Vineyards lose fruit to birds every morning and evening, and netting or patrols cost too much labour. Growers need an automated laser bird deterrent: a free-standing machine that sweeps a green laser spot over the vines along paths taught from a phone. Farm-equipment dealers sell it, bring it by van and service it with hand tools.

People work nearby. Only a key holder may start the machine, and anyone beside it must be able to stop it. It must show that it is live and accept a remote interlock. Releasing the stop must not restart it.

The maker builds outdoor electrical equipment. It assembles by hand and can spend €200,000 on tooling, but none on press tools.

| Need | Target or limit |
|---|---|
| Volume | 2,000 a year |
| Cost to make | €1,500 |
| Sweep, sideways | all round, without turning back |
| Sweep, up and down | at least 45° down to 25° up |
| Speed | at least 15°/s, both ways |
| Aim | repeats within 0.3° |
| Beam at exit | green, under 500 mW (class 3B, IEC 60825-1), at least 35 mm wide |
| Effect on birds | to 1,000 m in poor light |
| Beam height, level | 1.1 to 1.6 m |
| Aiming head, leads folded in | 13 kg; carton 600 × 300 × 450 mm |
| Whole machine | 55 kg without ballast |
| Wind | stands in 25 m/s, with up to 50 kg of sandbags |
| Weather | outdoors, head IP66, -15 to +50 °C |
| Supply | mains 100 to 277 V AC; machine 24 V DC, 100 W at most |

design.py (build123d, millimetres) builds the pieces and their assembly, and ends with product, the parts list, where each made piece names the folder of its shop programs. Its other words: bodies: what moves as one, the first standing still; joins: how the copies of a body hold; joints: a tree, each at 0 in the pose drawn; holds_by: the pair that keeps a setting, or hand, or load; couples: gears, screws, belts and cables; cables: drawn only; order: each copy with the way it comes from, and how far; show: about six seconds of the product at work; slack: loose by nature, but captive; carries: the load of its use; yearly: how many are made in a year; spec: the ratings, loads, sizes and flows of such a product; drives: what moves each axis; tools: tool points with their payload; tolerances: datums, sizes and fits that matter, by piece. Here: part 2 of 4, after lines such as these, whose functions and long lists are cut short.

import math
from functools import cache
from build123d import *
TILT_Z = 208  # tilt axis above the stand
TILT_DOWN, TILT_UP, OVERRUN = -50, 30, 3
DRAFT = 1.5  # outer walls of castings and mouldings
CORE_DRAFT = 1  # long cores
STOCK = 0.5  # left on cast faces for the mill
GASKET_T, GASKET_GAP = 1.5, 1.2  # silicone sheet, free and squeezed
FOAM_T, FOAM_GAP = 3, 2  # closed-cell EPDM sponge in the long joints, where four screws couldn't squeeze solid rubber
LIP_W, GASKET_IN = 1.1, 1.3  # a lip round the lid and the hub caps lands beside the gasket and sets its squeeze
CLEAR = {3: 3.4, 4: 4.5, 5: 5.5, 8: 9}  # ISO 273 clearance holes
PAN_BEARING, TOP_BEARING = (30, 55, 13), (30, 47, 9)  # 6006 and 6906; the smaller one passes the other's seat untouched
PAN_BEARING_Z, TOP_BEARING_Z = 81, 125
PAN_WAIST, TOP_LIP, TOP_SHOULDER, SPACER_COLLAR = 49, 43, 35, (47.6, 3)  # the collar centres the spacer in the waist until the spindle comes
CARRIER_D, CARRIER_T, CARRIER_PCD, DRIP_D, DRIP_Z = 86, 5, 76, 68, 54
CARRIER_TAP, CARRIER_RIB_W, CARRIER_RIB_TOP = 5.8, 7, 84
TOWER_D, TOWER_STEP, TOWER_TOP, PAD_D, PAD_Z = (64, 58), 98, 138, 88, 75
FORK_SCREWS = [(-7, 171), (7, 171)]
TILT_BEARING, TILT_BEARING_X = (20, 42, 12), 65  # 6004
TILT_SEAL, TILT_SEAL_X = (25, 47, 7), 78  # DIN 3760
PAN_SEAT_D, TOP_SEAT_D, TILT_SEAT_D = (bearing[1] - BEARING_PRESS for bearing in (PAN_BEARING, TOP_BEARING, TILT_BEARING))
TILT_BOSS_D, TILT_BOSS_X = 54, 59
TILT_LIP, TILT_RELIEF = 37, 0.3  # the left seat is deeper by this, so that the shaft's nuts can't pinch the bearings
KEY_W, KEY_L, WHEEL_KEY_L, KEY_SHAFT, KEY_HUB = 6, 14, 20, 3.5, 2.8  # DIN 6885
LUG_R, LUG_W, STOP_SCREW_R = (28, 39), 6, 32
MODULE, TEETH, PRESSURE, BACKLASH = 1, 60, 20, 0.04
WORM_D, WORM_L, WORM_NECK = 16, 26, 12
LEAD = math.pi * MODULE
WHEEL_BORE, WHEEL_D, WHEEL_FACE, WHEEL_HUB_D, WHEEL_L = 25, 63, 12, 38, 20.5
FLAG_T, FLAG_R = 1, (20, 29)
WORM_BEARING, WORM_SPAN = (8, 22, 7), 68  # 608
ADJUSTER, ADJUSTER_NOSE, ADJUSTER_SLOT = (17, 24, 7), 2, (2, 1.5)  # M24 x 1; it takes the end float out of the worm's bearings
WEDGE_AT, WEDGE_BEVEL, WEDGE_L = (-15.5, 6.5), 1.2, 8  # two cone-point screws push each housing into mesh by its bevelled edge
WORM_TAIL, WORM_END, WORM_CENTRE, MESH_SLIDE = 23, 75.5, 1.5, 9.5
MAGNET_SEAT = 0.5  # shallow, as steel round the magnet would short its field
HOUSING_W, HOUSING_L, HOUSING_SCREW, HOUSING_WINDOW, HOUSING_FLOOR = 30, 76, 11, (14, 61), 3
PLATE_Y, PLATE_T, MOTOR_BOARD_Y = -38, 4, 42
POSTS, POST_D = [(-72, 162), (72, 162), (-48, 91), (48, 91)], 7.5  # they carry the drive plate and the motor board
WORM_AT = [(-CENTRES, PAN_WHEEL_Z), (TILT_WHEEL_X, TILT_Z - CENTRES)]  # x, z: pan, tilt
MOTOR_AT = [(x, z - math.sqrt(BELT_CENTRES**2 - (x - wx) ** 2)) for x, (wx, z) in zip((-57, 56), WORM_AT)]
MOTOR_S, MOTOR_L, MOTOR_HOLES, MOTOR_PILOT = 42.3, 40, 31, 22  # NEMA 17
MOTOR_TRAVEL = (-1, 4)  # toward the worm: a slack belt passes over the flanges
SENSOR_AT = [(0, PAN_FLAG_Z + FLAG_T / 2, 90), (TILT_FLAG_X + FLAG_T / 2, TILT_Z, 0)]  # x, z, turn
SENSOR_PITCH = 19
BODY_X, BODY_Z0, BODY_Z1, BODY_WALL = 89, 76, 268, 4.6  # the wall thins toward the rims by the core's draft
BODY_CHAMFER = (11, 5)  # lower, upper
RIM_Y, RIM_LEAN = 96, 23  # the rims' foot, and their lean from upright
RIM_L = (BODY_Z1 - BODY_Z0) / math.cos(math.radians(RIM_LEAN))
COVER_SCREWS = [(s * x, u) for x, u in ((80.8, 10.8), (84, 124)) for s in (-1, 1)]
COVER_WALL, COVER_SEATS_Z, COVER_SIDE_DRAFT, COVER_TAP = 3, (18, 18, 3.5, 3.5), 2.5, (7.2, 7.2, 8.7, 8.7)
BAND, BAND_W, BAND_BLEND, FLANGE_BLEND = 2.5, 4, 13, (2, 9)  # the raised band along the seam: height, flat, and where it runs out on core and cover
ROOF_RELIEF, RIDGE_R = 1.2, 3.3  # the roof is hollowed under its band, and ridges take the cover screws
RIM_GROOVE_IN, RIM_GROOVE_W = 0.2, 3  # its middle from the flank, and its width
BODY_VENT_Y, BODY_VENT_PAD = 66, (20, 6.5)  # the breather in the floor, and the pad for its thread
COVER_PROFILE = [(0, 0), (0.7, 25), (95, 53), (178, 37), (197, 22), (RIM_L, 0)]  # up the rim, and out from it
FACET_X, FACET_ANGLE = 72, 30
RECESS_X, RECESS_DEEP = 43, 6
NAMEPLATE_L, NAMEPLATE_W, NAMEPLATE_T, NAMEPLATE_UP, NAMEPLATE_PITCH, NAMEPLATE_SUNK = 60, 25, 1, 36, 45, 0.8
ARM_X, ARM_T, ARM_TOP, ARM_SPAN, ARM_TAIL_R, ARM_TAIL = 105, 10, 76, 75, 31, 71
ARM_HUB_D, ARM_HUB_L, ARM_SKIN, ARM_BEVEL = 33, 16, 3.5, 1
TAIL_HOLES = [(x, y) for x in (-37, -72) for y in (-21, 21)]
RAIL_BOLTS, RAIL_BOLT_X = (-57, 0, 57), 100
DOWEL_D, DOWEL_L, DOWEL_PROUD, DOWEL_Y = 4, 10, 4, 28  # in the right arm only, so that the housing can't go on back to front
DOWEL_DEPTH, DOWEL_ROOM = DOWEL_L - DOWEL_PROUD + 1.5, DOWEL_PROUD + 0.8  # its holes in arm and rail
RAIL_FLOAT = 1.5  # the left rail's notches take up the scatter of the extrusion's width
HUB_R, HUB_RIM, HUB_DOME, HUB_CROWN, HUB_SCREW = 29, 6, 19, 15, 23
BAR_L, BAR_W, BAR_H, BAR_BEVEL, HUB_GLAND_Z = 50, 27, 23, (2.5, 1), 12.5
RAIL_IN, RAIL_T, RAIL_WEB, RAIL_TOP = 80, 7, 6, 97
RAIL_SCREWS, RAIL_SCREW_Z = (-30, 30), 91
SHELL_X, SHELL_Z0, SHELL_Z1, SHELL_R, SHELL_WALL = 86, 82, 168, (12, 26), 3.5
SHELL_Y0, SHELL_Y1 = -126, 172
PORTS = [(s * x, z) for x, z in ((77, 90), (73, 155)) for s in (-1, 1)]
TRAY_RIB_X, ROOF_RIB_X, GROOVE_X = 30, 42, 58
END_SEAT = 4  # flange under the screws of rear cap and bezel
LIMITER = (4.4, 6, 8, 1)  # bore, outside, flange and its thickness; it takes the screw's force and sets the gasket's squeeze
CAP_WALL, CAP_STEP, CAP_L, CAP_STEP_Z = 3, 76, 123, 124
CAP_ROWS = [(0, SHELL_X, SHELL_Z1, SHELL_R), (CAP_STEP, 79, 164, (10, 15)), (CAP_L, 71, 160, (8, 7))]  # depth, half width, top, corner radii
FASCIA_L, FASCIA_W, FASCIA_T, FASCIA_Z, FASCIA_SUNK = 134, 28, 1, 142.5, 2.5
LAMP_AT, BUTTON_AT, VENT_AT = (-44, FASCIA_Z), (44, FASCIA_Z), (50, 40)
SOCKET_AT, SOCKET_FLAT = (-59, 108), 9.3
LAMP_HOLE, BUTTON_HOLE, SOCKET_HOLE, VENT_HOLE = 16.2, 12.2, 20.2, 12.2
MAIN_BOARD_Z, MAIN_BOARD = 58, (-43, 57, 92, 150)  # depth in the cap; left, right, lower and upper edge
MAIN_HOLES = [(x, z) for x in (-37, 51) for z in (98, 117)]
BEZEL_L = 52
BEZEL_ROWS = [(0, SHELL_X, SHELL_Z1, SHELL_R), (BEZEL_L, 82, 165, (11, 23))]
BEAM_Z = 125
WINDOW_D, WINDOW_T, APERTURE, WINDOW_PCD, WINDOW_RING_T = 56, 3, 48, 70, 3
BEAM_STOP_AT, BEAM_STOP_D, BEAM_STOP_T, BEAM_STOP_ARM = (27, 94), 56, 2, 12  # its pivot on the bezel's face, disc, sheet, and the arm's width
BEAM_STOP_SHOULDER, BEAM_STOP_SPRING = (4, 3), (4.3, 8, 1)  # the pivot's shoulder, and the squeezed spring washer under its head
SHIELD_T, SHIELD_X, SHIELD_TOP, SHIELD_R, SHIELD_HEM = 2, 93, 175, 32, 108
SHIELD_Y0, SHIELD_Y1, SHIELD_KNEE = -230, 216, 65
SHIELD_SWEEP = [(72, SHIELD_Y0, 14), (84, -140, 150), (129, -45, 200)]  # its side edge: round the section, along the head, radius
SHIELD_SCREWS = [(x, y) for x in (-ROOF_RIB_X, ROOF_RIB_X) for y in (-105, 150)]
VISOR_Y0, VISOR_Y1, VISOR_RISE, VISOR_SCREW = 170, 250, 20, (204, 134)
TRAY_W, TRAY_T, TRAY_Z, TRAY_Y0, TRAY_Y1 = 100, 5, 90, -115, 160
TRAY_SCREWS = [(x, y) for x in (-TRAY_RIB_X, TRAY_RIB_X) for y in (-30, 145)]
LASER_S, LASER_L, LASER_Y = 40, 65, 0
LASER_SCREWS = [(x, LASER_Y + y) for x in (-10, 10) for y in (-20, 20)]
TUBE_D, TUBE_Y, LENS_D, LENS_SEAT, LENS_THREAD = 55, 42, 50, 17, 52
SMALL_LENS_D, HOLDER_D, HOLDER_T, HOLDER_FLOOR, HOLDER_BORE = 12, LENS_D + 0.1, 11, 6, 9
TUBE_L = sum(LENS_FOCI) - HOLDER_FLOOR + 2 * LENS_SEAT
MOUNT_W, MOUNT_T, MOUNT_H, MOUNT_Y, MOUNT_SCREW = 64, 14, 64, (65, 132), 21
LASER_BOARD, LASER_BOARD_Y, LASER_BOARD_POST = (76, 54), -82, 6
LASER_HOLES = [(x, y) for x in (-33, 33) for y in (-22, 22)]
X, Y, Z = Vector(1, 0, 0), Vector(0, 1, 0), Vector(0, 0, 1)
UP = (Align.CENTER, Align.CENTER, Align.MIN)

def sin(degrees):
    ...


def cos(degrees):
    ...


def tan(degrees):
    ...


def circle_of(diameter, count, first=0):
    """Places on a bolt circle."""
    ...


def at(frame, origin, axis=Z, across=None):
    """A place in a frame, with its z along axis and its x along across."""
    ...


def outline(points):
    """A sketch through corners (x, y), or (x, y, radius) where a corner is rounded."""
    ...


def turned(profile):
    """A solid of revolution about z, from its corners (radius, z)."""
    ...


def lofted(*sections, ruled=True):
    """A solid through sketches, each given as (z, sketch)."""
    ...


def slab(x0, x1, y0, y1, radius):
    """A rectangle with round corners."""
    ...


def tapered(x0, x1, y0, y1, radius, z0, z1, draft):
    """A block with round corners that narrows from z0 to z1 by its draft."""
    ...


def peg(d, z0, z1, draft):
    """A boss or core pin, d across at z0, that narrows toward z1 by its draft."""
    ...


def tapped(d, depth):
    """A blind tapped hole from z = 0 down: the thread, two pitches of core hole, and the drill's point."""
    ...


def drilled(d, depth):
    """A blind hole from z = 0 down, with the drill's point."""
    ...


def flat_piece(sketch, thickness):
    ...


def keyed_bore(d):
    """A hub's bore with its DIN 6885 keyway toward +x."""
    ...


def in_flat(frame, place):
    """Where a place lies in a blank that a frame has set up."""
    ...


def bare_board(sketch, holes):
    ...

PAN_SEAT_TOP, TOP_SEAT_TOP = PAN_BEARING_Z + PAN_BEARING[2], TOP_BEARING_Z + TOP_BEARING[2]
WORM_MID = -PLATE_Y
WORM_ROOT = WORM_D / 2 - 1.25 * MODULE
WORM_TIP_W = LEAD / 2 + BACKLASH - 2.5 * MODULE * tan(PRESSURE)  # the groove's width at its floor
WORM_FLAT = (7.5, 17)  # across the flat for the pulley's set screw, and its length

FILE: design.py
def worm_profile():
    """The worm's blank, from the pulley's end to the magnet's; z = 0 is the inner face of the drive plate."""
    journal, neck, tip, width = WORM_BEARING[0] / 2, WORM_NECK / 2, WORM_D / 2 + MODULE, WORM_BEARING[2]
    a, b = WORM_MID - WORM_L / 2, WORM_MID + WORM_L / 2
    return [(journal - 0.5, -WORM_TAIL), (journal, 0.5 - WORM_TAIL), (journal, width), (neck, width), (neck, a - 3), (tip, a), (tip, b), (neck, b + 3),
            (neck, WORM_SPAN - width), (journal, WORM_SPAN - width), (journal, WORM_END - 0.3), (journal - 0.3, WORM_END)]


def make_worm():
    """It is case-hardened; then its journals are ground, and its flanks lapped and polished."""
    depth, first = 2.5 * MODULE, WORM_MID - 6 * LEAD
    with BuildPart() as groove:
        with BuildSketch(Plane.XZ):
            add(outline([(WORM_ROOT + r, first + s * (WORM_TIP_W / 2 + r * tan(PRESSURE))) for r, s in ((0, -1), (depth, -1), (depth, 1), (0, 1))]))
        with BuildLine():
            Helix(LEAD, LEAD, WORM_D / 2, center=(0, 0, first))
        sweep(is_frenet=True)
    with BuildPart() as worm:
        add(turned([(0, -WORM_TAIL), *worm_profile(), (3.025, WORM_END), (3.025, WORM_END - MAGNET_SEAT),
            (WORM_CENTRE - MAGNET_SEAT, WORM_END - MAGNET_SEAT), (0, WORM_END - WORM_CENTRE)]))
        for k in range(12):
            add(groove.part.moved(Pos(0, 0, k * LEAD)), mode=Mode.SUBTRACT)
        with Locations((WORM_FLAT[0] - WORM_BEARING[0] / 2, 0, -WORM_TAIL)):
            Box(2, WORM_BEARING[0], WORM_FLAT[1], align=(Align.MIN, Align.CENTER, Align.MIN), mode=Mode.SUBTRACT)
    return worm.part


HOUSING_HOLES = [(x, y) for x in (-HOUSING_SCREW, HOUSING_SCREW) for y in (-HOUSING_SCREW, HOUSING_SCREW)]
PLATE_BORE, HOUSING_BORE = 16, WORM_BEARING[1] + 0.02  # H7; the drive plate holds the near bearing, and the adjuster the far one
ADJUSTER_TAP = HOUSING_L - WORM_SPAN - ADJUSTER_NOSE + 0.5


def make_worm_housing():
    """One bore holds both bearings; the wheel reaches in from +x."""
    with BuildPart() as housing:
        Box(HOUSING_W, HOUSING_W, HOUSING_L, align=UP)
        chamfer(housing.edges().group_by(Axis.Z)[0].sort_by(Axis.X)[0], WEDGE_BEVEL)
        with Locations(at(Location(), (0, 0, 0), -Z)):
            CounterSinkHole(HOUSING_BORE / 2, HOUSING_BORE / 2 + 0.5, HOUSING_L, 90)
        with Locations((0, 0, HOUSING_L)):
            CounterBoreHole((ADJUSTER[1] - 1) / 2, ADJUSTER[1] / 2, ADJUSTER_TAP, ADJUSTER_TAP + 1.5)  # M24 x 1
        with Locations((HOUSING_FLOOR, 0, HOUSING_WINDOW[0])):
            Box(HOUSING_W, HOUSING_W, HOUSING_WINDOW[1] - HOUSING_WINDOW[0], align=(Align.MIN, Align.CENTER, Align.MIN), mode=Mode.SUBTRACT)
        with Locations(*[at(Location(), (*p, 0), -Z) for p in HOUSING_HOLES]):
            add(tapped(4, 8.5), mode=Mode.SUBTRACT)
    return housing.part


def adjuster_profile():
    """The adjuster's outside, from its nose, which bears on the outer ring."""
    nose, r, length = WORM_BEARING[1] / 2 - 0.2, ADJUSTER[1] / 2, ADJUSTER[2]
    return [(nose, 0), (nose, ADJUSTER_NOSE - 0.5), (r - 0.7, ADJUSTER_NOSE), (r, ADJUSTER_NOSE + 0.7), (r, length)]


def make_bearing_adjuster():
    with BuildPart() as adjuster:
        add(turned([(ADJUSTER[0] / 2, 0), *adjuster_profile(), (ADJUSTER[0] / 2, ADJUSTER[2])]))
        with Locations((0, 0, ADJUSTER[2])):
            Box(2 * ADJUSTER[1], ADJUSTER_SLOT[0], 2 * ADJUSTER_SLOT[1], mode=Mode.SUBTRACT)
    return adjuster.part


def flag_blank():
    """A half-moon whose edges lie square to the keyway: the photosensor tells on which side of the origin the axis stands."""
    with BuildSketch() as blank:
        Circle(FLAG_R[1])
        Rectangle(FLAG_R[1], 2 * FLAG_R[1], align=(Align.MAX, Align.CENTER), mode=Mode.SUBTRACT)
        Circle(FLAG_R[0])
        Circle(WHEEL_BORE / 2 + 0.15, mode=Mode.SUBTRACT)
        Rectangle(WHEEL_BORE / 2 + KEY_HUB + 0.2, KEY_W + 0.3, align=(Align.MIN, Align.CENTER), mode=Mode.SUBTRACT)
    return blank.sketch


def make_home_flag():
    return flat_piece(flag_blank(), FLAG_T)


SENSOR_HOLES = [(x + s * SENSOR_PITCH / 2 * cos(turn), z + s * SENSOR_PITCH / 2 * sin(turn)) for x, z, turn in SENSOR_AT for s in (-1, 1)]
MOTOR_SCREWS = [(x + u * MOTOR_HOLES / 2, z + v * MOTOR_HOLES / 2) for x, z in MOTOR_AT for u in (-1, 1) for v in (-1, 1)]
HOUSING_SCREWS = [(x + u, z + v) for x, z in WORM_AT for u, v in HOUSING_HOLES]
MESHES = [Pos(*place) * Rot(0, 0, toward) for place, toward in zip(WORM_AT, (0, 90))]  # on the plate; x points to the wheel
WEDGE_SCREWS = [in_flat(Location(), mesh * Pos(WEDGE_AT[0], s * WEDGE_AT[1])) for mesh in MESHES for s in (-1, 1)]


def drive_plate_blank():
    """Drawn in the body's x and z. The motors slide in slots to tighten the belts."""
    with BuildSketch() as blank:
        add(outline([(-56, 85, 4), (56, 85, 4), (61, 97, 3), (78, 97, 4), (78, 169, 4), (67, 188, 4), (53, 188, 3), (51, 214, 4), (19, 214, 4),
            (19, 179, 3), (-68, 179, 4), (-78, 169, 4), (-78, 97, 4), (-61, 97, 3)]))
        for (x, z), (wx, wz) in zip(MOTOR_AT, WORM_AT):
            toward = math.degrees(math.atan2(wz - z, wx - x))
            travel, middle = MOTOR_TRAVEL[1] - MOTOR_TRAVEL[0], sum(MOTOR_TRAVEL) / 2
            with Locations((x + middle * cos(toward), z + middle * sin(toward))):
                SlotCenterToCenter(travel, MOTOR_PILOT + 0.5, rotation=toward, mode=Mode.SUBTRACT)
                with GridLocations(MOTOR_HOLES, MOTOR_HOLES, 2, 2):
                    SlotCenterToCenter(travel, CLEAR[3], rotation=toward, mode=Mode.SUBTRACT)
        with Locations(*MESHES):  # a keyhole, through which the worm slides into mesh
            Circle(PLATE_BORE / 2, mode=Mode.SUBTRACT)
            SlotCenterPoint((-MESH_SLIDE / 2, 0), (-MESH_SLIDE, 0), WORM_BEARING[0] + 1, mode=Mode.SUBTRACT)
        with Locations(*HOUSING_SCREWS):
            Circle(2.4, mode=Mode.SUBTRACT)  # play for the wedge screws
        with Locations(*POSTS):
            Circle(CLEAR[3] / 2, mode=Mode.SUBTRACT)
        with Locations(*SENSOR_HOLES):
            Circle(CLEAR[3] / 2, mode=Mode.SUBTRACT)
    return blank.sketch


def make_drive_plate():
    with BuildPart() as plate:
        extrude(drive_plate_blank(), PLATE_T, dir=Z)
        with Locations(*FORK_SCREWS):
            Hole(3 / 2)
        with Locations(*WEDGE_SCREWS):
            Hole(4 / 2)
    return plate.part


def motor_board_outline():
    """Seen from the front, so that x is the body's -x."""
    return outline([(-54, 85, 3), (54, 85, 3), (54, 150, 3), (77, 150, 3), (77, 180, 3), (-77, 180, 3), (-77, 150, 3), (-54, 150, 3)])


def make_motor_board():
    return bare_board(motor_board_outline(), POSTS)


# ================================================================ body core and covers
RIM = Location(Plane((0, -RIM_Y, BODY_Z0), x_dir=X, z_dir=(0, -cos(RIM_LEAN), sin(RIM_LEAN))))  # the rear rim: y runs up it, z points out
RIMS = [RIM, Rot(0, 0, 180) * RIM]
COVER_TAPS = [(rim * Pos(*p), depth) for rim in RIMS for p, depth in zip(COVER_SCREWS, COVER_TAP)]
POST_ENDS = [at(Location(), (x, y, z), (0, y, 0)) for y in (PLATE_Y, MOTOR_BOARD_Y) for x, z in POSTS]
TILT_SEATS = {1: TILT_BEARING_X, -1: TILT_BEARING_X - TILT_RELIEF}  # the bearings' shoulders, right and left
BODY_VENT = at(Location(), (0, BODY_VENT_Y, BODY_Z0), -Z)
LUG_TURN, LUG_SWING = -(TILT_DOWN + TILT_UP) / 2, (TILT_UP - TILT_DOWN) / 2 + OVERRUN  # the arm's lug swings between two screw heads on the left flank
STOP_SEATS = [at(Pos(0, 0, TILT_Z) * Rot(s * LUG_SWING, 0, 0), (-BODY_X, s * (LUG_W / 2 + 2.3), -STOP_SCREW_R), -X) for s in (-1, 1)]


def body_outline(inset):
    """The body's section in x and z."""
    x, z0, z1 = BODY_X - inset, BODY_Z0 + inset, BODY_Z1 - inset
    low, high = (max(c - 0.6 * inset, 2.5) for c in BODY_CHAMFER)
    right = [(x - low, z0), (x, z0 + low), (x, z1 - high), (x - high, z1)]
    return right + [(-a, b) for a, b in right[::-1]]


def along_y(section, rear, front, thin):
    """A solid along the body's y. section(s) is its sketch in x and z, which the draft changes by s toward both ends."""
    with BuildPart() as solid:
        loft([section(thin * abs(y) * tan(CORE_DRAFT)).moved(Location(Plane.XZ.offset(-y))).face() for y in (rear, 0, front)], ruled=True)
    return solid.part


def gable(plane, drop):
    """Cutter that gives a boss's end its draft: all that lies above a low ridge across the parting."""
    with BuildPart() as cutter:
        with BuildSketch(plane):
            Polygon((-50, -drop), (0, 0), (50, -drop), (50, 9), (-50, 9), align=None)
        extrude(amount=100, both=True)
    return cutter.part


def screw_ridge(x, u):
    """The ridge from rim to rim for two cover screws. The lower ones stand on the floor, and the ends of the upper ones rise with their screws."""
    p, side, upper = (RIM * Pos(x, u)).position, math.copysign(1, x), u > RIM_L / 2
    r = RIDGE_R - p.Y * tan(CORE_DRAFT) / 2
    section = lambda s: slab(*sorted((x - side * (r - s), side * 95)), p.Z - (4 + r - s if upper else 20), p.Z + r - s, r - s)
    with BuildPart() as ridge:
        add(along_y(section, -RIM_Y - 10, RIM_Y + 10, 0.55))
        for rim in RIMS * upper:
            split(bisect_by=Plane(rim * Pos(0, u - RIDGE_R + 0.3) * Rot(-90, 0, 0)))
    return ridge.part


def core_room():
    """The inside of the core, which the two halves of the die form from the rims."""
    far = RIM_Y + 10
    with BuildPart() as tower:
        foot, top = (d / 2 for d in TOWER_D)
        add(turned([(0, 0), (foot, 0), (foot, TOWER_STEP), (top, TOWER_STEP + foot - top), (top, TOWER_TOP + 1), (0, TOWER_TOP + 1)]))
        add(gable(Plane((0, 0, TOWER_TOP), x_dir=Y, z_dir=X), 1.5), mode=Mode.SUBTRACT)
    with BuildPart() as boss:
        with Locations(at(Location(), (TILT_BOSS_X - 1, 0, TILT_Z), X)):
            Cylinder(TILT_BOSS_D / 2, 30, align=UP)
        add(gable(Plane((TILT_BOSS_X, 0, TILT_Z), x_dir=Y, z_dir=Z), 1.5), mode=Mode.SUBTRACT)
    with BuildPart() as room:
        add(along_y(lambda s: outline([(x, z + ROOF_RELIEF * (z > TILT_Z), 2) for x, z in body_outline(BODY_WALL - s)]), -far, far, 1))
        add([tower.part, boss.part, boss.part.rotate(Axis.Z, 180), *[screw_ridge(*p) for p in COVER_SCREWS]], mode=Mode.SUBTRACT)
        for x, y in circle_of(CARRIER_PCD, 4, 45)[:2]:  # ribs that keep the carrier's threads blind
            add(along_y(lambda s: slab(x - CARRIER_RIB_W / 2 + s, x + CARRIER_RIB_W / 2 - s, 70, CARRIER_RIB_TOP - s, 2), -y - 3.5, y + 3.5, 0.55),
                mode=Mode.SUBTRACT)
        wide, high = BODY_VENT_PAD
        add(along_y(lambda s: slab(s - wide / 2 - 1, wide / 2 + 1 - s, 70, BODY_Z0 + high + 1 - s, 2), -1, BODY_VENT_Y + wide / 2, 1), mode=Mode.SUBTRACT)
        for x, z in POSTS:
            web = (lambda s: slab(*sorted((x, math.copysign(90, x))), z - 1.6 + s, z + 1.6 - s, 0.6)) if z > 100 else (lambda s: slab(x - 1.6 + s,
                x + 1.6 - s, 70, z, 0.6))
            add(along_y(web, PLATE_Y + 1, MOTOR_BOARD_Y - 1, 0.55), mode=Mode.SUBTRACT)
            with Locations(at(Location(), (x, 0, z), Y)):
                for end in (PLATE_Y, MOTOR_BOARD_Y):
                    add(peg(POST_D, 0, end, CORE_DRAFT), mode=Mode.SUBTRACT)
    return room.part


def core_bores():
    """The cored bearing bores, which three slides form: below, right and left."""
    low, high, step, lip = PAN_SEAT_TOP - STOCK, TOP_SEAT_TOP - STOCK, TILT_SEAL_X + STOCK, TILT_BEARING_X + STOCK
    pan = turned([(0, 60), (PAN_BEARING[1] / 2 - 0.2, 60), (PAN_BEARING[1] / 2 - 0.9, low), (PAN_WAIST / 2 - 0.5, low), (TOP_BEARING[1] / 2 - 0.8, high),
        (TOP_LIP / 2, high), (TOP_LIP / 2 - 0.3, TOWER_TOP + 1), (0, TOWER_TOP + 1)])
    tilt = turned([(0, 100), (TILT_SEAL[1] / 2 - 0.2, 100), (TILT_SEAL[1] / 2 - 0.8, step), (TILT_BEARING[1] / 2 - 0.5, step),
        (TILT_BEARING[1] / 2 - 0.9, lip), (TILT_LIP / 2 - 0.5, lip), (TILT_LIP / 2 - 0.8, TILT_BOSS_X - 1), (0, TILT_BOSS_X - 1)])
    return [pan, *[tilt.moved(at(Location(), (0, 0, TILT_Z), way)) for way in (X, -X)]]


def rim_outline(inset):
    """The body's section as it lies on a rim."""
    return [(x, (z - BODY_Z0) / cos(RIM_LEAN)) for x, z in body_outline(inset)]


def rim_band():
    """The band round the rear rim, with its stock for the mill."""
    sections = ((-BAND / 2, RIM * Pos(0, 0, STOCK)), (-BAND, RIM), (-BAND, RIM * Pos(0, 0, -BAND_W)), (0.5, Pos(0, BAND_BLEND, 0) * RIM))
    with BuildPart() as band:
        loft([outline(rim_outline(inset)).moved(place).face() for inset, place in sections], ruled=True)
    return band.part


def core_skin():
    """The two bands meet over the narrow roof, which is raised with them."""
    (foot, knee), (shoulder, roof) = body_outline(0)[:2], body_outline(-BAND)[2:4]
    right = [foot, knee, (BODY_X, shoulder[1] - 8), (shoulder[0], shoulder[1] - 4), shoulder, (roof[0] - 1, roof[1] + 1)]
    with BuildPart() as skin:
        with BuildSketch(Plane.XZ):
            add(outline(right + [(-x, z) for x, z in right[::-1]]))
        extrude(amount=RIM_Y + 2, both=True)
        add(gable(Plane((0, 0, roof[1] + 0.4), x_dir=Y, z_dir=X), 1), mode=Mode.SUBTRACT)
        for rim in RIMS:
            split(bisect_by=Plane(rim).offset(STOCK), keep=Keep.BOTTOM)
        add([rim_band(), rim_band().rotate(Axis.Z, 180)])
        add(peg(PAD_D + 7, BODY_Z0, PAD_Z - 1.5, 10))
        add(peg(PAD_D - 0.6, PAD_Z - 1.5, PAD_Z - STOCK, 10), mode=Mode.SUBTRACT)
    return skin.part


def core_casting():
    with BuildPart() as core:
        add(core_skin())
        add([core_room(), *core_bores()], mode=Mode.SUBTRACT)
    return core.part


def groove_line():
    """The middle of the gasket's groove on a rim; it runs outside the screws."""
    return outline([(*p, 4) for p in rim_outline(RIM_GROOVE_IN)])


def cover_gasket_blank():
    with BuildSketch() as blank:
        add(offset(groove_line(), RIM_GROOVE_W / 2, mode=Mode.PRIVATE))
        add(offset(groove_line(), -RIM_GROOVE_W / 2, mode=Mode.PRIVATE), mode=Mode.SUBTRACT)
    return blank.sketch


def make_body_core():
    groove = flat_piece(cover_gasket_blank(), FOAM_GAP).moved(Pos(0, 0, -FOAM_GAP))
    with BuildPart() as core:
        add(core_casting())
        for rim in RIMS:
            split(bisect_by=Plane(rim), keep=Keep.BOTTOM)
            add(groove.moved(rim), mode=Mode.SUBTRACT)
        with Locations(at(Location(), (0, 0, PAD_Z), -Z)):
            Cylinder(PAD_D / 2, 2, align=UP, mode=Mode.SUBTRACT)
            CounterSinkHole(PAN_SEAT_D / 2, PAN_SEAT_D / 2 + 0.5, PAN_SEAT_TOP - PAD_Z, 90)
            CounterBoreHole(TOP_SEAT_D / 2, PAN_WAIST / 2, TOP_BEARING_Z - 1 - PAD_Z, TOP_SEAT_TOP - PAD_Z)
        with Locations(*[at(Location(), (*p, PAD_Z), -Z) for p in circle_of(CARRIER_PCD, 4, 45)]):
            add(tapped(3, CARRIER_TAP), mode=Mode.SUBTRACT)
        for s, shoulder in TILT_SEATS.items():
            with Locations(at(Location(), (s * BODY_X, 0, TILT_Z), X * s)):
                CounterBoreHole(TILT_LIP / 2, TILT_SEAT_D / 2, BODY_X - shoulder, BODY_X - TILT_BOSS_X + 1)
                CounterSinkHole(TILT_SEAL[1] / 2, TILT_SEAL[1] / 2 + 0.5, BODY_X - TILT_SEAL_X, 90)
        for place, depth in COVER_TAPS:
            add(tapped(4, depth).moved(place), mode=Mode.SUBTRACT)
        with Locations(*STOP_SEATS):
            add(tapped(3, 5.8), mode=Mode.SUBTRACT)
        with Locations(*POST_ENDS):
            add(tapped(3, 8), mode=Mode.SUBTRACT)
        with Locations(BODY_VENT):
            Hole(12 / 2, 2 * BODY_VENT_PAD[1])  # M12 x 1.5
    return core.part


def cover_slope(k):
    """The plane of one stretch of the cover's profile; its z points out."""
    (u0, w0), (u1, w1) = COVER_PROFILE[k : k + 2]
    return Plane((0, u0, w0), x_dir=X, z_dir=(0, w0 - w1, u1 - u0))


def cover_block(inset):
    """The cover's faceted outside, or with an inset its room."""
    (low, side), (high, top) = rim_outline(0)[:2], rim_outline(0)[2:4]
    lean = tan(COVER_SIDE_DRAFT)
    planes = [Plane((BODY_X, 0, 0), z_dir=(1, 0, lean)), Plane((*low, 0), z_dir=(side[1] - low[1], low[0] - side[0], 16 * tan(2))),
        Plane((*high, 0), z_dir=(top[1] - high[1], high[0] - top[0], 3))]
    planes += [Plane(cover_slope(k).location * Pos(FACET_X, 0, 0) * Rot(0, FACET_ANGLE, 0)) for k in (1, 2)]
    planes += [Plane((-p.origin.X, p.origin.Y, p.origin.Z), z_dir=(-p.z_dir.X, p.z_dir.Y, p.z_dir.Z)) for p in planes]
    with BuildPart() as block:
        with Locations((0, RIM_L / 2, -6)):
            Box(220, 260, 70, align=UP)
        for plane in planes + [cover_slope(k) for k in range(5)]:
            split(bisect_by=plane.offset(-inset), keep=Keep.BOTTOM)
        if not inset:
            fillet([e for e in block.edges() if e.center().Z > -5.9], 2.5)
        split(bisect_by=Plane.XY.offset(-1 if inset else -STOCK))
    return block.part


def cover_recess(inset):
    """Cutter for the sunk band between the two ribs, which curves out of the lower face."""
    (u0, w0), (u1, w1), (u2, w2), (u3, w3) = COVER_PROFILE[1:5]
    rise, fall = (w1 - w0) / (u1 - u0), (w2 - w1) / (u2 - u1)

    def section(x, lift):
        line = [(u1 - 45, w1 - 45 * rise + 0.6), (u1 - 9, w1 - 9 * fall - RECESS_DEEP, 70), (u3 - 6, w2 + (u3 - 6 - u2) * fall - RECESS_DEEP, 20),
            (u3 + 3, w3 - 1)]
        return outline([(u, w + lift - inset, *r) for u, w, *r in line] + [(u3 + 3, 80), (u1 - 45, 80)]).moved(Location(Plane.YZ.offset(x))).face()

    x = RECESS_X + inset / 2
    with BuildPart() as cutter:
        loft([section(-x - 6, 12), section(2 - x, 0), section(x - 2, 0), section(x + 6, 12)], ruled=True)
    return cutter.part


NAMEPLATE = cover_slope(1).location * Pos(0, NAMEPLATE_UP, -NAMEPLATE_SUNK)
NAMEPLATE_SCREWS = [NAMEPLATE * Pos(s * NAMEPLATE_PITCH / 2, 0, 0) for s in (-1, 1)]


def cover_pocket(x, u, seat, wall):
    """The pocket for a screw's head, or with a wall the boss round it. It opens to the side, where the rain runs out."""
    r, z0 = 3.9 + wall, -1 if wall else seat
    return tapered(*sorted((x - math.copysign(r, x), math.copysign(100, x))), u - (20 if wall and u < 50 else r), u + r, r - 0.1, z0, 60, -2)


def cover_casting():
    with BuildPart() as room:
        add(cover_block(COVER_WALL))
        add([cover_recess(COVER_WALL), *[cover_pocket(*p, seat, 2.2) for p, seat in zip(COVER_SCREWS, COVER_SEATS_Z)]], mode=Mode.SUBTRACT)
        for screw in NAMEPLATE_SCREWS:
            with Locations(screw.position + Vector(0, 1.5, 0)):
                add(peg(9, 2, -10, 4), mode=Mode.SUBTRACT)
    with BuildPart() as cover:
        add(cover_block(0))
        flat, blend = FLANGE_BLEND
        add(lofted(*[(z, outline(rim_outline(inset))) for z, inset in ((-STOCK, -BAND), (flat, 0.1 - BAND), (blend, blend - flat - BAND))]))
        add([cover_recess(0), room.part, *[cover_pocket(*p, seat, 0) for p, seat in zip(COVER_SCREWS, COVER_SEATS_Z)]], mode=Mode.SUBTRACT)
        for place, seat in zip(COVER_SCREWS, COVER_SEATS_Z):
            with Locations(place):
                add(peg(CLEAR[4] + 2 * (seat + STOCK) * tan(CORE_DRAFT), -STOCK, seat, CORE_DRAFT), mode=Mode.SUBTRACT)
        with Locations(NAMEPLATE):
            add(tapered(-NAMEPLATE_L / 2 - 0.5, NAMEPLATE_L / 2 + 0.5, -NAMEPLATE_W / 2 - 0.5, NAMEPLATE_W / 2 + 0.5, 3.5, 0, 2, -35), mode=Mode.SUBTRACT)
    return cover.part


def make_body_cover():
    with BuildPart() as cover:
        add(cover_casting())
        split(bisect_by=Plane.XY)
        with Locations(*NAMEPLATE_SCREWS):
            add(tapped(3, 6), mode=Mode.SUBTRACT)
    return cover.part


def make_cover_gasket():
    return flat_piece(cover_gasket_blank(), FOAM_T)


def nameplate_blank():
    with BuildSketch() as blank:
        RectangleRounded(NAMEPLATE_L, NAMEPLATE_W, 3)
        with GridLocations(NAMEPLATE_PITCH, 1, 2, 1):
            Circle(CLEAR[3] / 2, mode=Mode.SUBTRACT)
    return blank.sketch


def make_nameplate():
    return flat_piece(nameplate_blank(), NAMEPLATE_T)


# ================================================================ arms and hub caps; x is up, and z points out from the arm's outer face
def arm_outline(inset):
    top, span, r = ARM_TOP + STOCK - inset, ARM_SPAN - inset, ARM_TAIL_R - inset
    knee, waist = ARM_TOP - 9 + 0.25 * inset, -5 + 0.25 * inset
    with BuildSketch() as arm:
        with BuildLine():
            FilletPolyline((-ARM_TAIL, r), (waist, r), (knee, span), (top, span), (top, -span), (knee, -span), (waist, -r), (-ARM_TAIL, -r), radius=1.5)
            ThreePointArc((-ARM_TAIL, -r), (-ARM_TAIL - r, 0), (-ARM_TAIL, r))
        make_face()
    return arm.sketch


def arm_casting():
    lean, skin = ARM_T * tan(DRAFT), -ARM_SKIN
    with BuildPart() as room:
        add(lofted((-ARM_T, arm_outline(4)), (skin, arm_outline(4.4))))
        add(tapered(-HUB_SCREW, 80, -2.2, 2.2, 0.6, skin, -ARM_T, 4), mode=Mode.SUBTRACT)
        for y in RAIL_BOLTS:
            add(tapered(ARM_TOP - 15, 90, y - 5, y + 5, 3, skin, -ARM_T, 4), mode=Mode.SUBTRACT)
            if y:
                with Locations(Rot(0, 0, math.degrees(math.atan2(y, ARM_TOP - 8)))):
                    add(tapered(0, 90, -2.2, 2.2, 0.6, skin, -ARM_T, 4), mode=Mode.SUBTRACT)
        add(tapered(ARM_TOP - 11, 90, DOWEL_Y - 5, DOWEL_Y + 5, 3, skin, -ARM_T, 4), mode=Mode.SUBTRACT)
        with Locations((-HUB_SCREW, 0), (HUB_SCREW, 0)):
            add(peg(8.5, skin, -ARM_T, 4), mode=Mode.SUBTRACT)
    with BuildPart() as arm:
        add(lofted((-ARM_T, arm_outline(0)), (-ARM_BEVEL, arm_outline(lean)), (0, arm_outline(lean + ARM_BEVEL))))
        add(room.part, mode=Mode.SUBTRACT)
        add(peg(ARM_HUB_D, skin, -ARM_HUB_L - STOCK, 3))
        with Locations(Rot(0, 0, -LUG_TURN)):
            add(tapered(-LUG_R[1], -LUG_R[0], -LUG_W / 2, LUG_W / 2, 2, skin, BODY_X + 1 - ARM_X, 3))
        add(peg(TILT_BEARING[0] - 0.6, -ARM_HUB_L - STOCK, 0, 2), mode=Mode.SUBTRACT)
    return arm.part


def make_arm():
    with BuildPart() as arm:
        add(arm_casting())
        split(bisect_by=Plane.YZ.offset(ARM_TOP), keep=Keep.BOTTOM)
        with Locations((0, 0, -ARM_HUB_L - 2)):
            Cylinder(ARM_HUB_D / 2 + 1, 2, align=UP, mode=Mode.SUBTRACT)
        extrude(keyed_bore(TILT_BEARING[0]), -ARM_HUB_L, dir=Z, mode=Mode.SUBTRACT)
        add(peg(TILT_BEARING[0] + 1, -ARM_HUB_L, 0.5 - ARM_HUB_L, 45), mode=Mode.SUBTRACT)
        with Locations(*[at(Location(), (ARM_TOP, y, RAIL_BOLT_X - ARM_X), X) for y in RAIL_BOLTS]):
            add(tapped(5, 10.5), mode=Mode.SUBTRACT)
        with Locations(at(Location(), (ARM_TOP, DOWEL_Y, RAIL_BOLT_X - ARM_X), X)):
            add(drilled(DOWEL_D, DOWEL_DEPTH), mode=Mode.SUBTRACT)
        with Locations((-HUB_SCREW, 0), (HUB_SCREW, 0), *TAIL_HOLES):
            Hole(3 / 2, ARM_T)
    return arm.part


HUB_SEAT = 3


def hub_room():
    with BuildPart() as room:
        add(turned([(0, 0), (HUB_R - 3.5, 0), (HUB_R - 3.7, HUB_RIM - 0.5), (HUB_CROWN - 1, HUB_DOME - 3), (0, HUB_DOME - 3)]))
        add(tapered(3 - BAR_W / 2, BAR_W / 2 - 3, -30, 30, 2, 0, BAR_H - 2.5, 2), mode=Mode.ADD)
        add(tapered(-40, 40, 5.5 - BAR_L / 2, BAR_L / 2 - 5.5, 2, 0, BAR_H, 2), mode=Mode.INTERSECT)
        with Locations((-HUB_SCREW, 0), (HUB_SCREW, 0)):
            add(peg(10, 0, BAR_H, -3), mode=Mode.SUBTRACT)
    return room.part


def hub_casting():
    """A cone over the shaft's nut, with a bevelled bar across it."""
    lean = (BAR_H - BAR_BEVEL[0]) * tan(DRAFT)
    section = lambda x, y: slab(x - BAR_W / 2, BAR_W / 2 - x, y - BAR_L / 2, BAR_L / 2 - y, 2)
    bar = lofted((0, section(0, 0)), (BAR_H - BAR_BEVEL[0], section(lean, lean)), (BAR_H, section(lean + BAR_BEVEL[0], lean + BAR_BEVEL[1])))
    with BuildPart() as cap:
        add(turned([(0, 0), (HUB_R, 0), (HUB_R - 0.2, HUB_RIM), (HUB_CROWN, HUB_DOME), (0, HUB_DOME)]))
        add(bar)
        add(hub_room(), mode=Mode.SUBTRACT)
        add(turned([(HUB_R - LIP_W, 0), (HUB_R - LIP_W, -GASKET_GAP), (HUB_R, -GASKET_GAP), (HUB_R, 0)]))
        with Locations((-HUB_SCREW, 0), (HUB_SCREW, 0)):
            add(peg(6.2, HUB_SEAT, BAR_H, -3), mode=Mode.SUBTRACT)
            add(peg(CLEAR[3] + 0.3, 0, HUB_SEAT, 3), mode=Mode.SUBTRACT)
    return cap.part


def make_hub_cap():
    return hub_casting()


HUB_GLAND_SEAT = 22.4
HUB_GLAND = at(Location(), (0, 0.7 - BAR_L / 2, HUB_GLAND_Z), -Y)

def make_cable_hub_cap():
    with BuildPart() as cap:
        add(hub_casting())
        with Locations(HUB_GLAND):
            Cylinder(HUB_GLAND_SEAT / 2, 10, align=UP, mode=Mode.SUBTRACT)
            Hole(8, 8)  # M16 x 1.5
    return cap.part


def hub_gasket_blank():
    with BuildSketch() as blank:
        Circle(HUB_R - GASKET_IN)
        Circle(18, mode=Mode.SUBTRACT)
        with GridLocations(2 * HUB_SCREW, 1, 2, 1):
            Circle(CLEAR[3] / 2, mode=Mode.SUBTRACT)
    return blank.sketch


def make_hub_gasket():
    return flat_piece(hub_gasket_blank(), GASKET_T)


# ================================================================ laser housing; sections are drawn in the head's x and z
def housing_outline(x, z0, z1, radii, inset=0):
    low, high = (max(r - inset, 2) for r in radii)
    return outline([(inset - x, z0 + inset, low), (x - inset, z0 + inset, low), (x - inset, z1 - inset, high), (inset - x, z1 - inset, high)])


def rail_section():
    """The right rail: a foot on the arm, and a web that cradles the shell's corner."""
    with BuildSketch() as section:
        add(outline([(RAIL_IN, ARM_TOP, 0.5), (ARM_X, ARM_TOP, 0.5), (ARM_X, ARM_TOP + RAIL_T, 1), (SHELL_X + RAIL_WEB, ARM_TOP + RAIL_T, 2),
            (SHELL_X + RAIL_WEB, RAIL_TOP, 1), (RAIL_IN, RAIL_TOP)]))
        add(housing_outline(SHELL_X, SHELL_Z0, SHELL_Z1, SHELL_R), mode=Mode.SUBTRACT)
    return section.sketch


RAIL_SCREW_HOLES = [at(Location(), (SHELL_X + RAIL_WEB, RAIL_SCREW_Z, z), X) for z in RAIL_SCREWS]
RAIL_BOLT_HOLES = [at(Location(), (RAIL_BOLT_X, ARM_TOP + RAIL_T, z), Y) for z in RAIL_BOLTS]
DOWEL_HOLE = at(Location(), (RAIL_BOLT_X, ARM_TOP, DOWEL_Y), -Y)
NOTCH_FLOOR = RAIL_BOLT_X - CLEAR[5] / 2 - RAIL_FLOAT


def rail_length():
    with BuildPart() as rail:
        extrude(rail_section(), ARM_SPAN, both=True)
        with Locations(*RAIL_SCREW_HOLES):
            CounterSinkHole(CLEAR[4] / 2, 9 / 2, RAIL_WEB + 3, 90)  # ISO 10642
    return rail.part


def make_rail():
    with BuildPart() as rail:
        add(rail_length())
        with Locations(*RAIL_BOLT_HOLES):
            Hole(CLEAR[5] / 2, RAIL_T)
        with Locations(DOWEL_HOLE):
            add(drilled(CLEAR[DOWEL_D], DOWEL_ROOM), mode=Mode.SUBTRACT)
    return rail.part


def make_notched_rail():
    with BuildPart() as rail:
        add(rail_length())
        with Locations(*[(NOTCH_FLOOR, ARM_TOP, z) for z in RAIL_BOLTS]):
            Box(ARM_T, 2 * RAIL_T, CLEAR[5], align=(Align.MIN, Align.CENTER, Align.CENTER), mode=Mode.SUBTRACT)
    return rail.part


PORT_R, PORT_DEPTH, RAIL_TAP, ROOF_TAP, ROOF_RIB_H = 5.5, 10.5, 7, 6.2, 9.5  # all threads in the shell are blind


def shell_section():
    with BuildSketch() as room:
        add(housing_outline(SHELL_X, SHELL_Z0, SHELL_Z1, SHELL_R, SHELL_WALL))
        with Locations(*PORTS):
            Circle(PORT_R, mode=Mode.SUBTRACT)
        for s in (-1, 1):
            add(slab(*sorted((s * (PORTS[1][0] - PORT_R - 0.1), s * 90)), 80, RAIL_SCREW_Z + 4.7, 4), mode=Mode.SUBTRACT)
            add(slab(s * TRAY_RIB_X - 4.5, s * TRAY_RIB_X + 4.5, 80, TRAY_Z, 0.6), mode=Mode.SUBTRACT)
            add(slab(s * ROOF_RIB_X - 4.5, s * ROOF_RIB_X + 4.5, SHELL_Z1 - ROOF_RIB_H, 170, 1.5), mode=Mode.SUBTRACT)
    with BuildSketch() as section:
        add(housing_outline(SHELL_X, SHELL_Z0, SHELL_Z1, SHELL_R))
        add(room.sketch, mode=Mode.SUBTRACT)
        with Locations((-GROOVE_X, SHELL_Z0), (GROOVE_X, SHELL_Z0)):
            Circle(0.8, mode=Mode.SUBTRACT)  # drip grooves
    return section.sketch


def make_shell():
    """The section runs along z, which is the head's -y."""
    with BuildPart() as shell:
        extrude(shell_section().moved(Pos(0, 0, -SHELL_Y1)), SHELL_Y1 - SHELL_Y0, dir=Z)
        with Locations(*[at(Location(), (*p, -y), out) for p in PORTS for y, out in ((SHELL_Y0, Z), (SHELL_Y1, -Z))]):
            add(tapped(4, PORT_DEPTH), mode=Mode.SUBTRACT)
        with Locations(*[at(Location(), (s * SHELL_X, RAIL_SCREW_Z, -y), X * s) for s in (-1, 1) for y in RAIL_SCREWS]):
            add(tapped(4, RAIL_TAP), mode=Mode.SUBTRACT)
        with Locations(*[at(Location(), (x, SHELL_Z1, -y), Y) for x, y in SHIELD_SCREWS]):
            add(tapped(4, ROOF_TAP), mode=Mode.SUBTRACT)
        with Locations(*[at(Location(), (x, SHELL_Z0, -y), -Y) for x, y in TRAY_SCREWS]):
            Hole(CLEAR[4] / 2, 10)
    return shell.part


def end_outline(inset):
    return housing_outline(SHELL_X, SHELL_Z0, SHELL_Z1, SHELL_R, inset)


def end_gasket_blank():
    """It covers the shell's whole wall, and the four limiters hold it in place."""
    with BuildSketch() as opening:
        add(end_outline(SHELL_WALL + 1))
        with Locations(*PORTS):
            Circle(PORT_R + 1.5, mode=Mode.SUBTRACT)
    with BuildSketch() as blank:
        add(end_outline(0.2))
        add(opening.faces().sort_by(SortBy.AREA)[-1], mode=Mode.SUBTRACT)
        with Locations(*PORTS):
            Circle(LIMITER[1] / 2, mode=Mode.SUBTRACT)
    return blank.sketch


def make_end_gasket():
    return flat_piece(end_gasket_blank(), FOAM_T)


def end_block(rows, inset):
    """Rear cap or bezel as one solid, from the shell's end outward; its underside rises by the draft."""
    return lofted(*[(z, housing_outline(x, SHELL_Z0 + z * tan(DRAFT), top, radii, inset)) for z, x, top, radii in rows], ruled=False)


def screw_channels(wall, length):
    """The scoops that lead to the four end screws, or with a wall the bulges round them."""
    r, z0 = 4.6 + wall, -1 if wall else END_SEAT
    with BuildPart() as channels:
        for x, z in PORTS:
            add(tapered(*sorted((x - math.copysign(r, x), math.copysign(110, x))), *sorted((z + r, 60) if z < 100 else (z - r, 190)), r + 1, z0,
                length, -CORE_DRAFT))
    return channels.part


def cap_block(inset):
    """The stepped rear cap's outside, or with an inset its room."""
    (z0, x0, _, _), (z1, x1, _, _) = CAP_ROWS[1:]
    nose = lambda z: slab(*(s * (x0 + (x1 - x0) * (z - z0) / (z1 - z0) + 0.8 - inset) for s in (-1, 1)), CAP_STEP_Z + (z - z0) * tan(DRAFT) + inset,
        190, 8 - inset)
    with BuildPart() as step:
        with Locations((0, 130, CAP_STEP - inset)):
            Box(200, 110, 60, align=UP)
        add(lofted(*[(z, nose(z)) for z in (CAP_STEP - inset, CAP_L + 1)]), mode=Mode.SUBTRACT)
    with BuildPart() as block:
        add(end_block(CAP_ROWS, inset))
        add(step.part, mode=Mode.SUBTRACT)
        if inset:
            split(bisect_by=Plane.XY.offset(CAP_L - FASCIA_SUNK - inset), keep=Keep.BOTTOM)
        add(screw_channels(inset, CAP_L), mode=Mode.SUBTRACT)
    return block.part


VENT = at(Location(), (VENT_AT[0], SHELL_Z0 + VENT_AT[1] * tan(DRAFT), VENT_AT[1]), (0, -cos(DRAFT), sin(DRAFT)))


def cap_moulding():
    with BuildPart() as cap:
        add(cap_block(0))
        add(cap_block(CAP_WALL), mode=Mode.SUBTRACT)
        add(tapered(-FASCIA_L / 2 - 0.4, FASCIA_L / 2 + 0.4, FASCIA_Z - FASCIA_W / 2 - 0.4, FASCIA_Z + FASCIA_W / 2 + 0.4, 5, CAP_L - FASCIA_SUNK,
            CAP_L + 1, -5), mode=Mode.SUBTRACT)
        with Locations(*MAIN_HOLES):
            add(peg(6.8, CAP_STEP - CAP_WALL, MAIN_BOARD_Z, CORE_DRAFT))
            add(peg(2.6, MAIN_BOARD_Z, MAIN_BOARD_Z + 11, 0.5), mode=Mode.SUBTRACT)  # pilot for a 2.9 screw
        with Locations(*PORTS):
            add(peg(LIMITER[1] + 0.3, 0, END_SEAT, CORE_DRAFT), mode=Mode.SUBTRACT)
        for place, d, z in ((LAMP_AT, LAMP_HOLE, CAP_L - FASCIA_SUNK), (BUTTON_AT, BUTTON_HOLE, CAP_L - FASCIA_SUNK), (SOCKET_AT, SOCKET_HOLE, CAP_STEP)):
            with Locations((*place, z - CAP_WALL)):
                Cylinder(d / 2, CAP_WALL, align=UP, mode=Mode.SUBTRACT)
        with Locations((SOCKET_AT[0] + SOCKET_FLAT + 0.1, SOCKET_AT[1], CAP_STEP - CAP_WALL)):
            Box(1, SOCKET_HOLE / 2, CAP_WALL, align=(Align.MIN, Align.CENTER, Align.MIN))  # a flat keeps the socket from turning
    return cap.part


def make_rear_cap():
    with BuildPart() as cap:
        add(cap_moulding())
        with Locations(VENT):
            Cylinder(VENT_HOLE / 2, 4 * CAP_WALL, mode=Mode.SUBTRACT)  # for M12 x 1.5
    return cap.part


def fascia_blank():
    with BuildSketch() as blank:
        with Locations((0, FASCIA_Z)):
            RectangleRounded(FASCIA_L, FASCIA_W, 4.6)
        for place, d in ((LAMP_AT, LAMP_HOLE), (BUTTON_AT, BUTTON_HOLE)):
            with Locations(place):
                Circle(d / 2, mode=Mode.SUBTRACT)
    return blank.sketch


def make_rear_panel():
    return flat_piece(fascia_blank(), FASCIA_T)


def main_board_outline():
    """Seen from inside the cap, so that x is the head's -x."""
    left, right, low, high = MAIN_BOARD
    return slab(-right, -left, low, high, 3)


def make_main_board():
    return bare_board(main_board_outline(), [(-x, z) for x, z in MAIN_HOLES])


WINDOW_FLOOR, WINDOW_TAP = BEZEL_L - CAP_WALL, 5.8
WINDOW_RIM = WINDOW_FLOOR - WINDOW_T - 2 * GASKET_GAP
WINDOW_SCREWS = [(x, BEAM_Z + z) for x, z in circle_of(WINDOW_PCD, 4, 45)]
BEAM_STOP_R = math.dist(BEAM_STOP_AT, (0, BEAM_Z))
BEAM_STOP_TURN = math.degrees(math.asin(BEAM_STOP_AT[0] / BEAM_STOP_R))  # from upright to open, and to closed
BEAM_STOP_PEGS = [in_flat(Location(), Pos(*BEAM_STOP_AT) * Rot(0, 0, s * BEAM_STOP_TURN) * Pos(-s * (BEAM_STOP_ARM / 2 + 2.2), 10)) for s in (-1, 1)]


def bezel_casting():
    with BuildPart() as room:
        add(end_block(BEZEL_ROWS, CAP_WALL))
        split(bisect_by=Plane.XY.offset(WINDOW_FLOOR), keep=Keep.BOTTOM)
        fillet(room.edges().group_by(Axis.Z)[-1], 1.5)
        add(screw_channels(CAP_WALL, BEZEL_L), mode=Mode.SUBTRACT)
        with Locations((0, BEAM_Z)):
            add(peg(WINDOW_D + 8, WINDOW_FLOOR, WINDOW_RIM, 4), mode=Mode.SUBTRACT)
        with Locations(*WINDOW_SCREWS, BEAM_STOP_AT):
            add(peg(8.5, WINDOW_FLOOR, WINDOW_RIM, 4), mode=Mode.SUBTRACT)
    with BuildPart() as bezel:
        add(end_block(BEZEL_ROWS, 0))
        fillet(bezel.edges().group_by(Axis.Z)[-1], 3)
        add([screw_channels(0, BEZEL_L + 1), room.part], mode=Mode.SUBTRACT)
        with Locations((0, BEAM_Z)):
            add(peg(WINDOW_D + 1.1, WINDOW_RIM, WINDOW_FLOOR, 4), mode=Mode.SUBTRACT)
            add(peg(APERTURE, WINDOW_FLOOR, BEZEL_L, -20), mode=Mode.SUBTRACT)
        with Locations(*PORTS):
            add(peg(LIMITER[1] + 0.7, 0, END_SEAT, 3), mode=Mode.SUBTRACT)
        with Locations(*BEAM_STOP_PEGS):
            add(peg(4, BEZEL_L - 1, BEZEL_L + BEAM_STOP_T, DRAFT))  # the beam stop's arm lands on these, open and closed
    return bezel.part


def make_bezel():
    with BuildPart() as bezel:
        add(bezel_casting())
        with Locations(*[at(Location(), (*p, WINDOW_RIM), -Z) for p in WINDOW_SCREWS]):
            add(tapped(3, WINDOW_TAP), mode=Mode.SUBTRACT)
        with Locations((*BEAM_STOP_AT, BEZEL_L)):
            add(tapped(3, WINDOW_TAP), mode=Mode.SUBTRACT)
    return bezel.part


def window_ring_blank():
    with BuildSketch() as blank:
        Circle(WINDOW_D / 2 + 3.5)
        with PolarLocations(WINDOW_PCD / 2 - 3, 4, 45):
            SlotCenterToCenter(6, 9)
        Circle(APERTURE / 2, mode=Mode.SUBTRACT)
        with Locations(*circle_of(WINDOW_PCD, 4, 45)):
            Circle(CLEAR[3] / 2, mode=Mode.SUBTRACT)
    return blank.sketch


def make_window_ring():
    return flat_piece(window_ring_blank(), WINDOW_RING_T)


def window_gasket_blank():
    with BuildSketch() as blank:
        Circle(WINDOW_D / 2)
        Circle(APERTURE / 2, mode=Mode.SUBTRACT)
    return blank.sketch


def make_window_gasket():
    return flat_piece(window_gasket_blank(), GASKET_T)


def beam_stop_blank():
    """It turns about the origin. Its tab keeps the fingers out of the beam."""
    with BuildSketch() as blank:
        Circle(BEAM_STOP_ARM / 2)
        Rectangle(BEAM_STOP_ARM, BEAM_STOP_R, align=(Align.CENTER, Align.MIN))
        add(slab(0, BEAM_STOP_D / 2 + 8, BEAM_STOP_R - 6, BEAM_STOP_R + 6, 5))
        with Locations((0, BEAM_STOP_R)):
            Circle(BEAM_STOP_D / 2)
        Circle(BEAM_STOP_SHOULDER[0] / 2 + 0.05, mode=Mode.SUBTRACT)
    return blank.sketch


def make_beam_stop():
    return flat_piece(beam_stop_blank(), BEAM_STOP_T)


# Shield and visor are rolled over two radii. In their blanks x runs round the section, and y is the head's y.
HOOD_FLAT, HOOD_Z = SHIELD_X - SHIELD_R, SHIELD_TOP - SHIELD_R  # centre of the rolled corner
SHIELD_MID, VISOR_MID = SHIELD_R - SHIELD_T / 2, SHIELD_R + SHIELD_T / 2  # radius of the sheet's middle
CLINCH_HOLE, VISOR_HOLE = 5.4, 5.5  # the visor's hole takes up the scatter of two rolled, coated sheets


def round_hood(radius, z):
    """How far round the blank a height on the side lies."""
    return HOOD_FLAT + radius * math.pi / 2 + HOOD_Z - z


def shield_blank():
    hem = round_hood(SHIELD_MID, SHIELD_HEM)
    right = [*SHIELD_SWEEP, (hem, SHIELD_KNEE, 300), (hem, SHIELD_Y1)]
    return outline(right + [(-x, *rest) for x, *rest in right[::-1]])


def visor_blank():
    hem = round_hood(VISOR_MID, SHIELD_HEM)
    right = [(hem, VISOR_Y0), (hem, SHIELD_Y1, 60), (hem - VISOR_RISE, VISOR_Y1, 14)]
    return outline(right + [(-x, *rest) for x, *rest in right[::-1]])


def rolled(blank, radius, straight):
    """A hood from its blank; the edge at y = straight is square to the section, and the others are trimmed along the sheet's normals."""

    def wrap(p, out):
        s = abs(p.X) - HOOD_FLAT
        turn, r = min(max(s / radius, 0), math.pi / 2), radius + out
        return math.copysign(HOOD_FLAT + min(s, 0) + r * math.sin(turn), p.X), p.Y, HOOD_Z + r * math.cos(turn) - max(s - radius * math.pi / 2, 0)

    edge = Wire([e for e in blank.edges() if abs(e.center().Y - straight) > 0.01])
    points = [edge.position_at(k / 240) for k in range(241)]
    way = math.copysign(1, straight - blank.bounding_box().center().Y)
    points = [points[0] + Y * way * 3, *points, points[-1] + Y * way * 3]
    trim = Face.make_surface_from_curves(*[Edge.make_spline([wrap(p, out) for p in points], parameters=list(range(len(points))))
        for out in (-SHIELD_T, SHIELD_T)])
    with BuildPart() as hood:
        with BuildSketch(Plane.XZ.offset(-straight)):
            for r, mode in ((radius + SHIELD_T / 2, Mode.ADD), (radius - SHIELD_T / 2, Mode.SUBTRACT)):
                add(outline([(-HOOD_FLAT - r, SHIELD_HEM - 10), (HOOD_FLAT + r, SHIELD_HEM - 10), (HOOD_FLAT + r, HOOD_Z + r, r),
                    (-HOOD_FLAT - r, HOOD_Z + r, r)]), mode=mode)
        extrude(amount=blank.bounding_box().size.Y + 10, dir=Y * -way)
        split(bisect_by=trim, keep=Keep.BOTH)
    return max(hood.solids(), key=lambda s: s.center().Z)


def make_sun_shield():
    with BuildPart() as shield:
        add(rolled(shield_blank(), SHIELD_MID, SHIELD_Y1))
        with Locations(*[(*p, SHIELD_TOP) for p in SHIELD_SCREWS]):
            Hole(CLEAR[4] / 2)
        with Locations(at(Location(), (0, *VISOR_SCREW), X)):
            Hole(CLINCH_HOLE / 2)
    return shield.part


def make_visor():
    with BuildPart() as visor:
        add(rolled(visor_blank(), VISOR_MID, VISOR_Y0))
        with Locations(at(Location(), (0, *VISOR_SCREW), X)):
            Hole(VISOR_HOLE / 2)
    return visor.part


# ================================================================ optics
MOUNT_SCREWS = [(s * MOUNT_SCREW, y) for y in MOUNT_Y for s in (-1, 1)]
LASER_POSTS = [(x, LASER_BOARD_Y + y) for x, y in LASER_HOLES]
MOUNT_AXIS = BEAM_Z - TRAY_Z - TRAY_T
RISER_T = MOUNT_AXIS - LASER_S / 2
LASER_TAPS = [(x, y - LASER_Y) for x, y in LASER_SCREWS]


def tray_blank():
    with BuildSketch() as blank:
        add(slab(-TRAY_W / 2, TRAY_W / 2, TRAY_Y0, TRAY_Y1, 5))
        with Locations(*MOUNT_SCREWS):
            Circle(2.5, mode=Mode.SUBTRACT)
    return blank.sketch


def make_optics_tray():
    with BuildPart() as tray:
        extrude(tray_blank(), TRAY_T, dir=Z)
        for places, d in ((TRAY_SCREWS, 4), (LASER_POSTS, 3), (LASER_SCREWS, CLEAR[3])):
            with Locations(*places):
                Hole(d / 2)
    return tray.part


def make_laser_riser():
    """It lifts the module to the tube's axis, and leads its heat to the tray."""
    with BuildPart() as riser:
        Box(LASER_S, LASER_L, RISER_T, align=UP)
        with Locations(*LASER_TAPS):
            Hole(CLEAR[3] / 2)
    return riser.part


LENS_BORE, LENS_STOP, LENS_CELL = LENS_D + 0.2, 47, 7.5  # the lens's seat, the clear way, and the length of the M52 x 1 thread


def holder_bore():
    """The holder's inside, from the laser's side; the diverging lens is bonded on its floor."""
    seat = SMALL_LENS_D / 2 + 0.05
    return [(seat, HOLDER_T), (seat, HOLDER_FLOOR), (HOLDER_BORE / 2, HOLDER_FLOOR), (HOLDER_BORE / 2, 0)]


def make_lens_holder():
    r = HOLDER_D / 2
    return turned([*holder_bore(), (r, 0), (r, HOLDER_T - 0.5), (r - 0.5, HOLDER_T)])


def make_expander_tube():
    end = [(LENS_STOP / 2, LENS_SEAT), (LENS_BORE / 2, LENS_SEAT), (LENS_BORE / 2, LENS_CELL + 1.5), (LENS_THREAD / 2 - 0.5, LENS_CELL + 1.5),
        (LENS_THREAD / 2 - 0.5, LENS_CELL), (LENS_THREAD / 2, LENS_CELL),
           (LENS_THREAD / 2, 0), (TUBE_D / 2 - 0.5, 0), (TUBE_D / 2 - 0.03, 0.5)]
    return turned(end + [(r, TUBE_L - z) for r, z in end[::-1]])


def mount_outline():
    return outline([(-MOUNT_W / 2, 0), (MOUNT_W / 2, 0), (MOUNT_W / 2, MOUNT_H, 24), (-MOUNT_W / 2, MOUNT_H, 24)])


def make_expander_mount():
    """It stands on y = 0, and the tube runs along z."""
    with BuildPart() as mount:
        extrude(mount_outline(), MOUNT_T, dir=Z)
        with Locations((0, MOUNT_AXIS, MOUNT_T)):
            CounterSinkHole(TUBE_D / 2, TUBE_D / 2 + 0.5, None, 90)
        with Locations(*[at(Location(), (s * MOUNT_SCREW, 0, MOUNT_T / 2), -Y) for s in (-1, 1)]):
            add(tapped(4, 8.5), mode=Mode.SUBTRACT)
        with Locations(at(Location(), (0, MOUNT_H, MOUNT_T / 2), Y)):
            Hole(4 / 2, MOUNT_H - MOUNT_AXIS)
    return mount.part


def laser_board_outline():
    return slab(-LASER_BOARD[0] / 2, LASER_BOARD[0] / 2, -LASER_BOARD[1] / 2, LASER_BOARD[1] / 2, 3)


def make_laser_board():
    return bare_board(laser_board_outline(), LASER_HOLES)


# ================================================================ bought parts
DOWN = (Align.CENTER, Align.CENTER, Align.MAX)
HEX_KEY = {2: 1.5, 3: 2.5, 4: 3, 5: 4}
TOOTHED, BONDED_SEAL = (5.3, 10, 0.6), (4.1, 7.2, 1)


def hexagon(across, z0, z1):
    """A nut's or a head's hexagon, with its corners turned off."""
    with BuildPart() as prism:
        with BuildSketch(Plane.XY.offset(z0)):
            RegularPolygon(across / 2, 6, major_radius=False)
        extrude(amount=z1 - z0)
        add(turned([(0, z0), (across / 2, z0), (0.6 * across, z0 + 0.05 * across), (0.6 * across, z1 - 0.05 * across), (across / 2, z1), (0, z1)]),
            mode=Mode.INTERSECT)
    return prism.part


def fluted(d, z0, z1, count):
    """A round nut with flutes for the fingers."""
    with BuildPart() as nut:
        add(turned([(0, z0), (d / 2 - 1, z0), (d / 2, z0 + 1), (d / 2, z1 - 1), (d / 2 - 1, z1), (0, z1)]))
        with Locations((0, 0, z0)), PolarLocations(d / 2 + 1.2, count):
            Cylinder(2.2, z1 - z0, align=UP, mode=Mode.SUBTRACT)
    return nut.part


def bored(d, *solids):
    """Solids joined into one, with a hole through them along z."""
    with BuildPart() as part:
        add(list(solids))
        Hole(d / 2)
    return part.part


def socket_screw(d, length, head, key):
    """A screw with a hexagon socket; head gives the corners of its head, from the shank outward."""
    with BuildPart() as screw:
        add(turned([(0, -length), (0.4 * d, -length), (d / 2, 0.1 * d - length), *head, (0, head[-1][1])]))
        with BuildSketch(Plane.XY.offset(head[-1][1])):
            RegularPolygon(key / 2, 6, major_radius=False)
        extrude(amount=-0.4 * d, mode=Mode.SUBTRACT)
    return screw.part


def make_cap_screw(d, length):
    r = {2: 3.8, 3: 5.5, 4: 7, 5: 8.5}[d] / 2  # ISO 4762
    return socket_screw(d, length, [(d / 2, 0), (r, 0), (r, 0.9 * d), (r - 0.1 * d, d)], HEX_KEY[d])
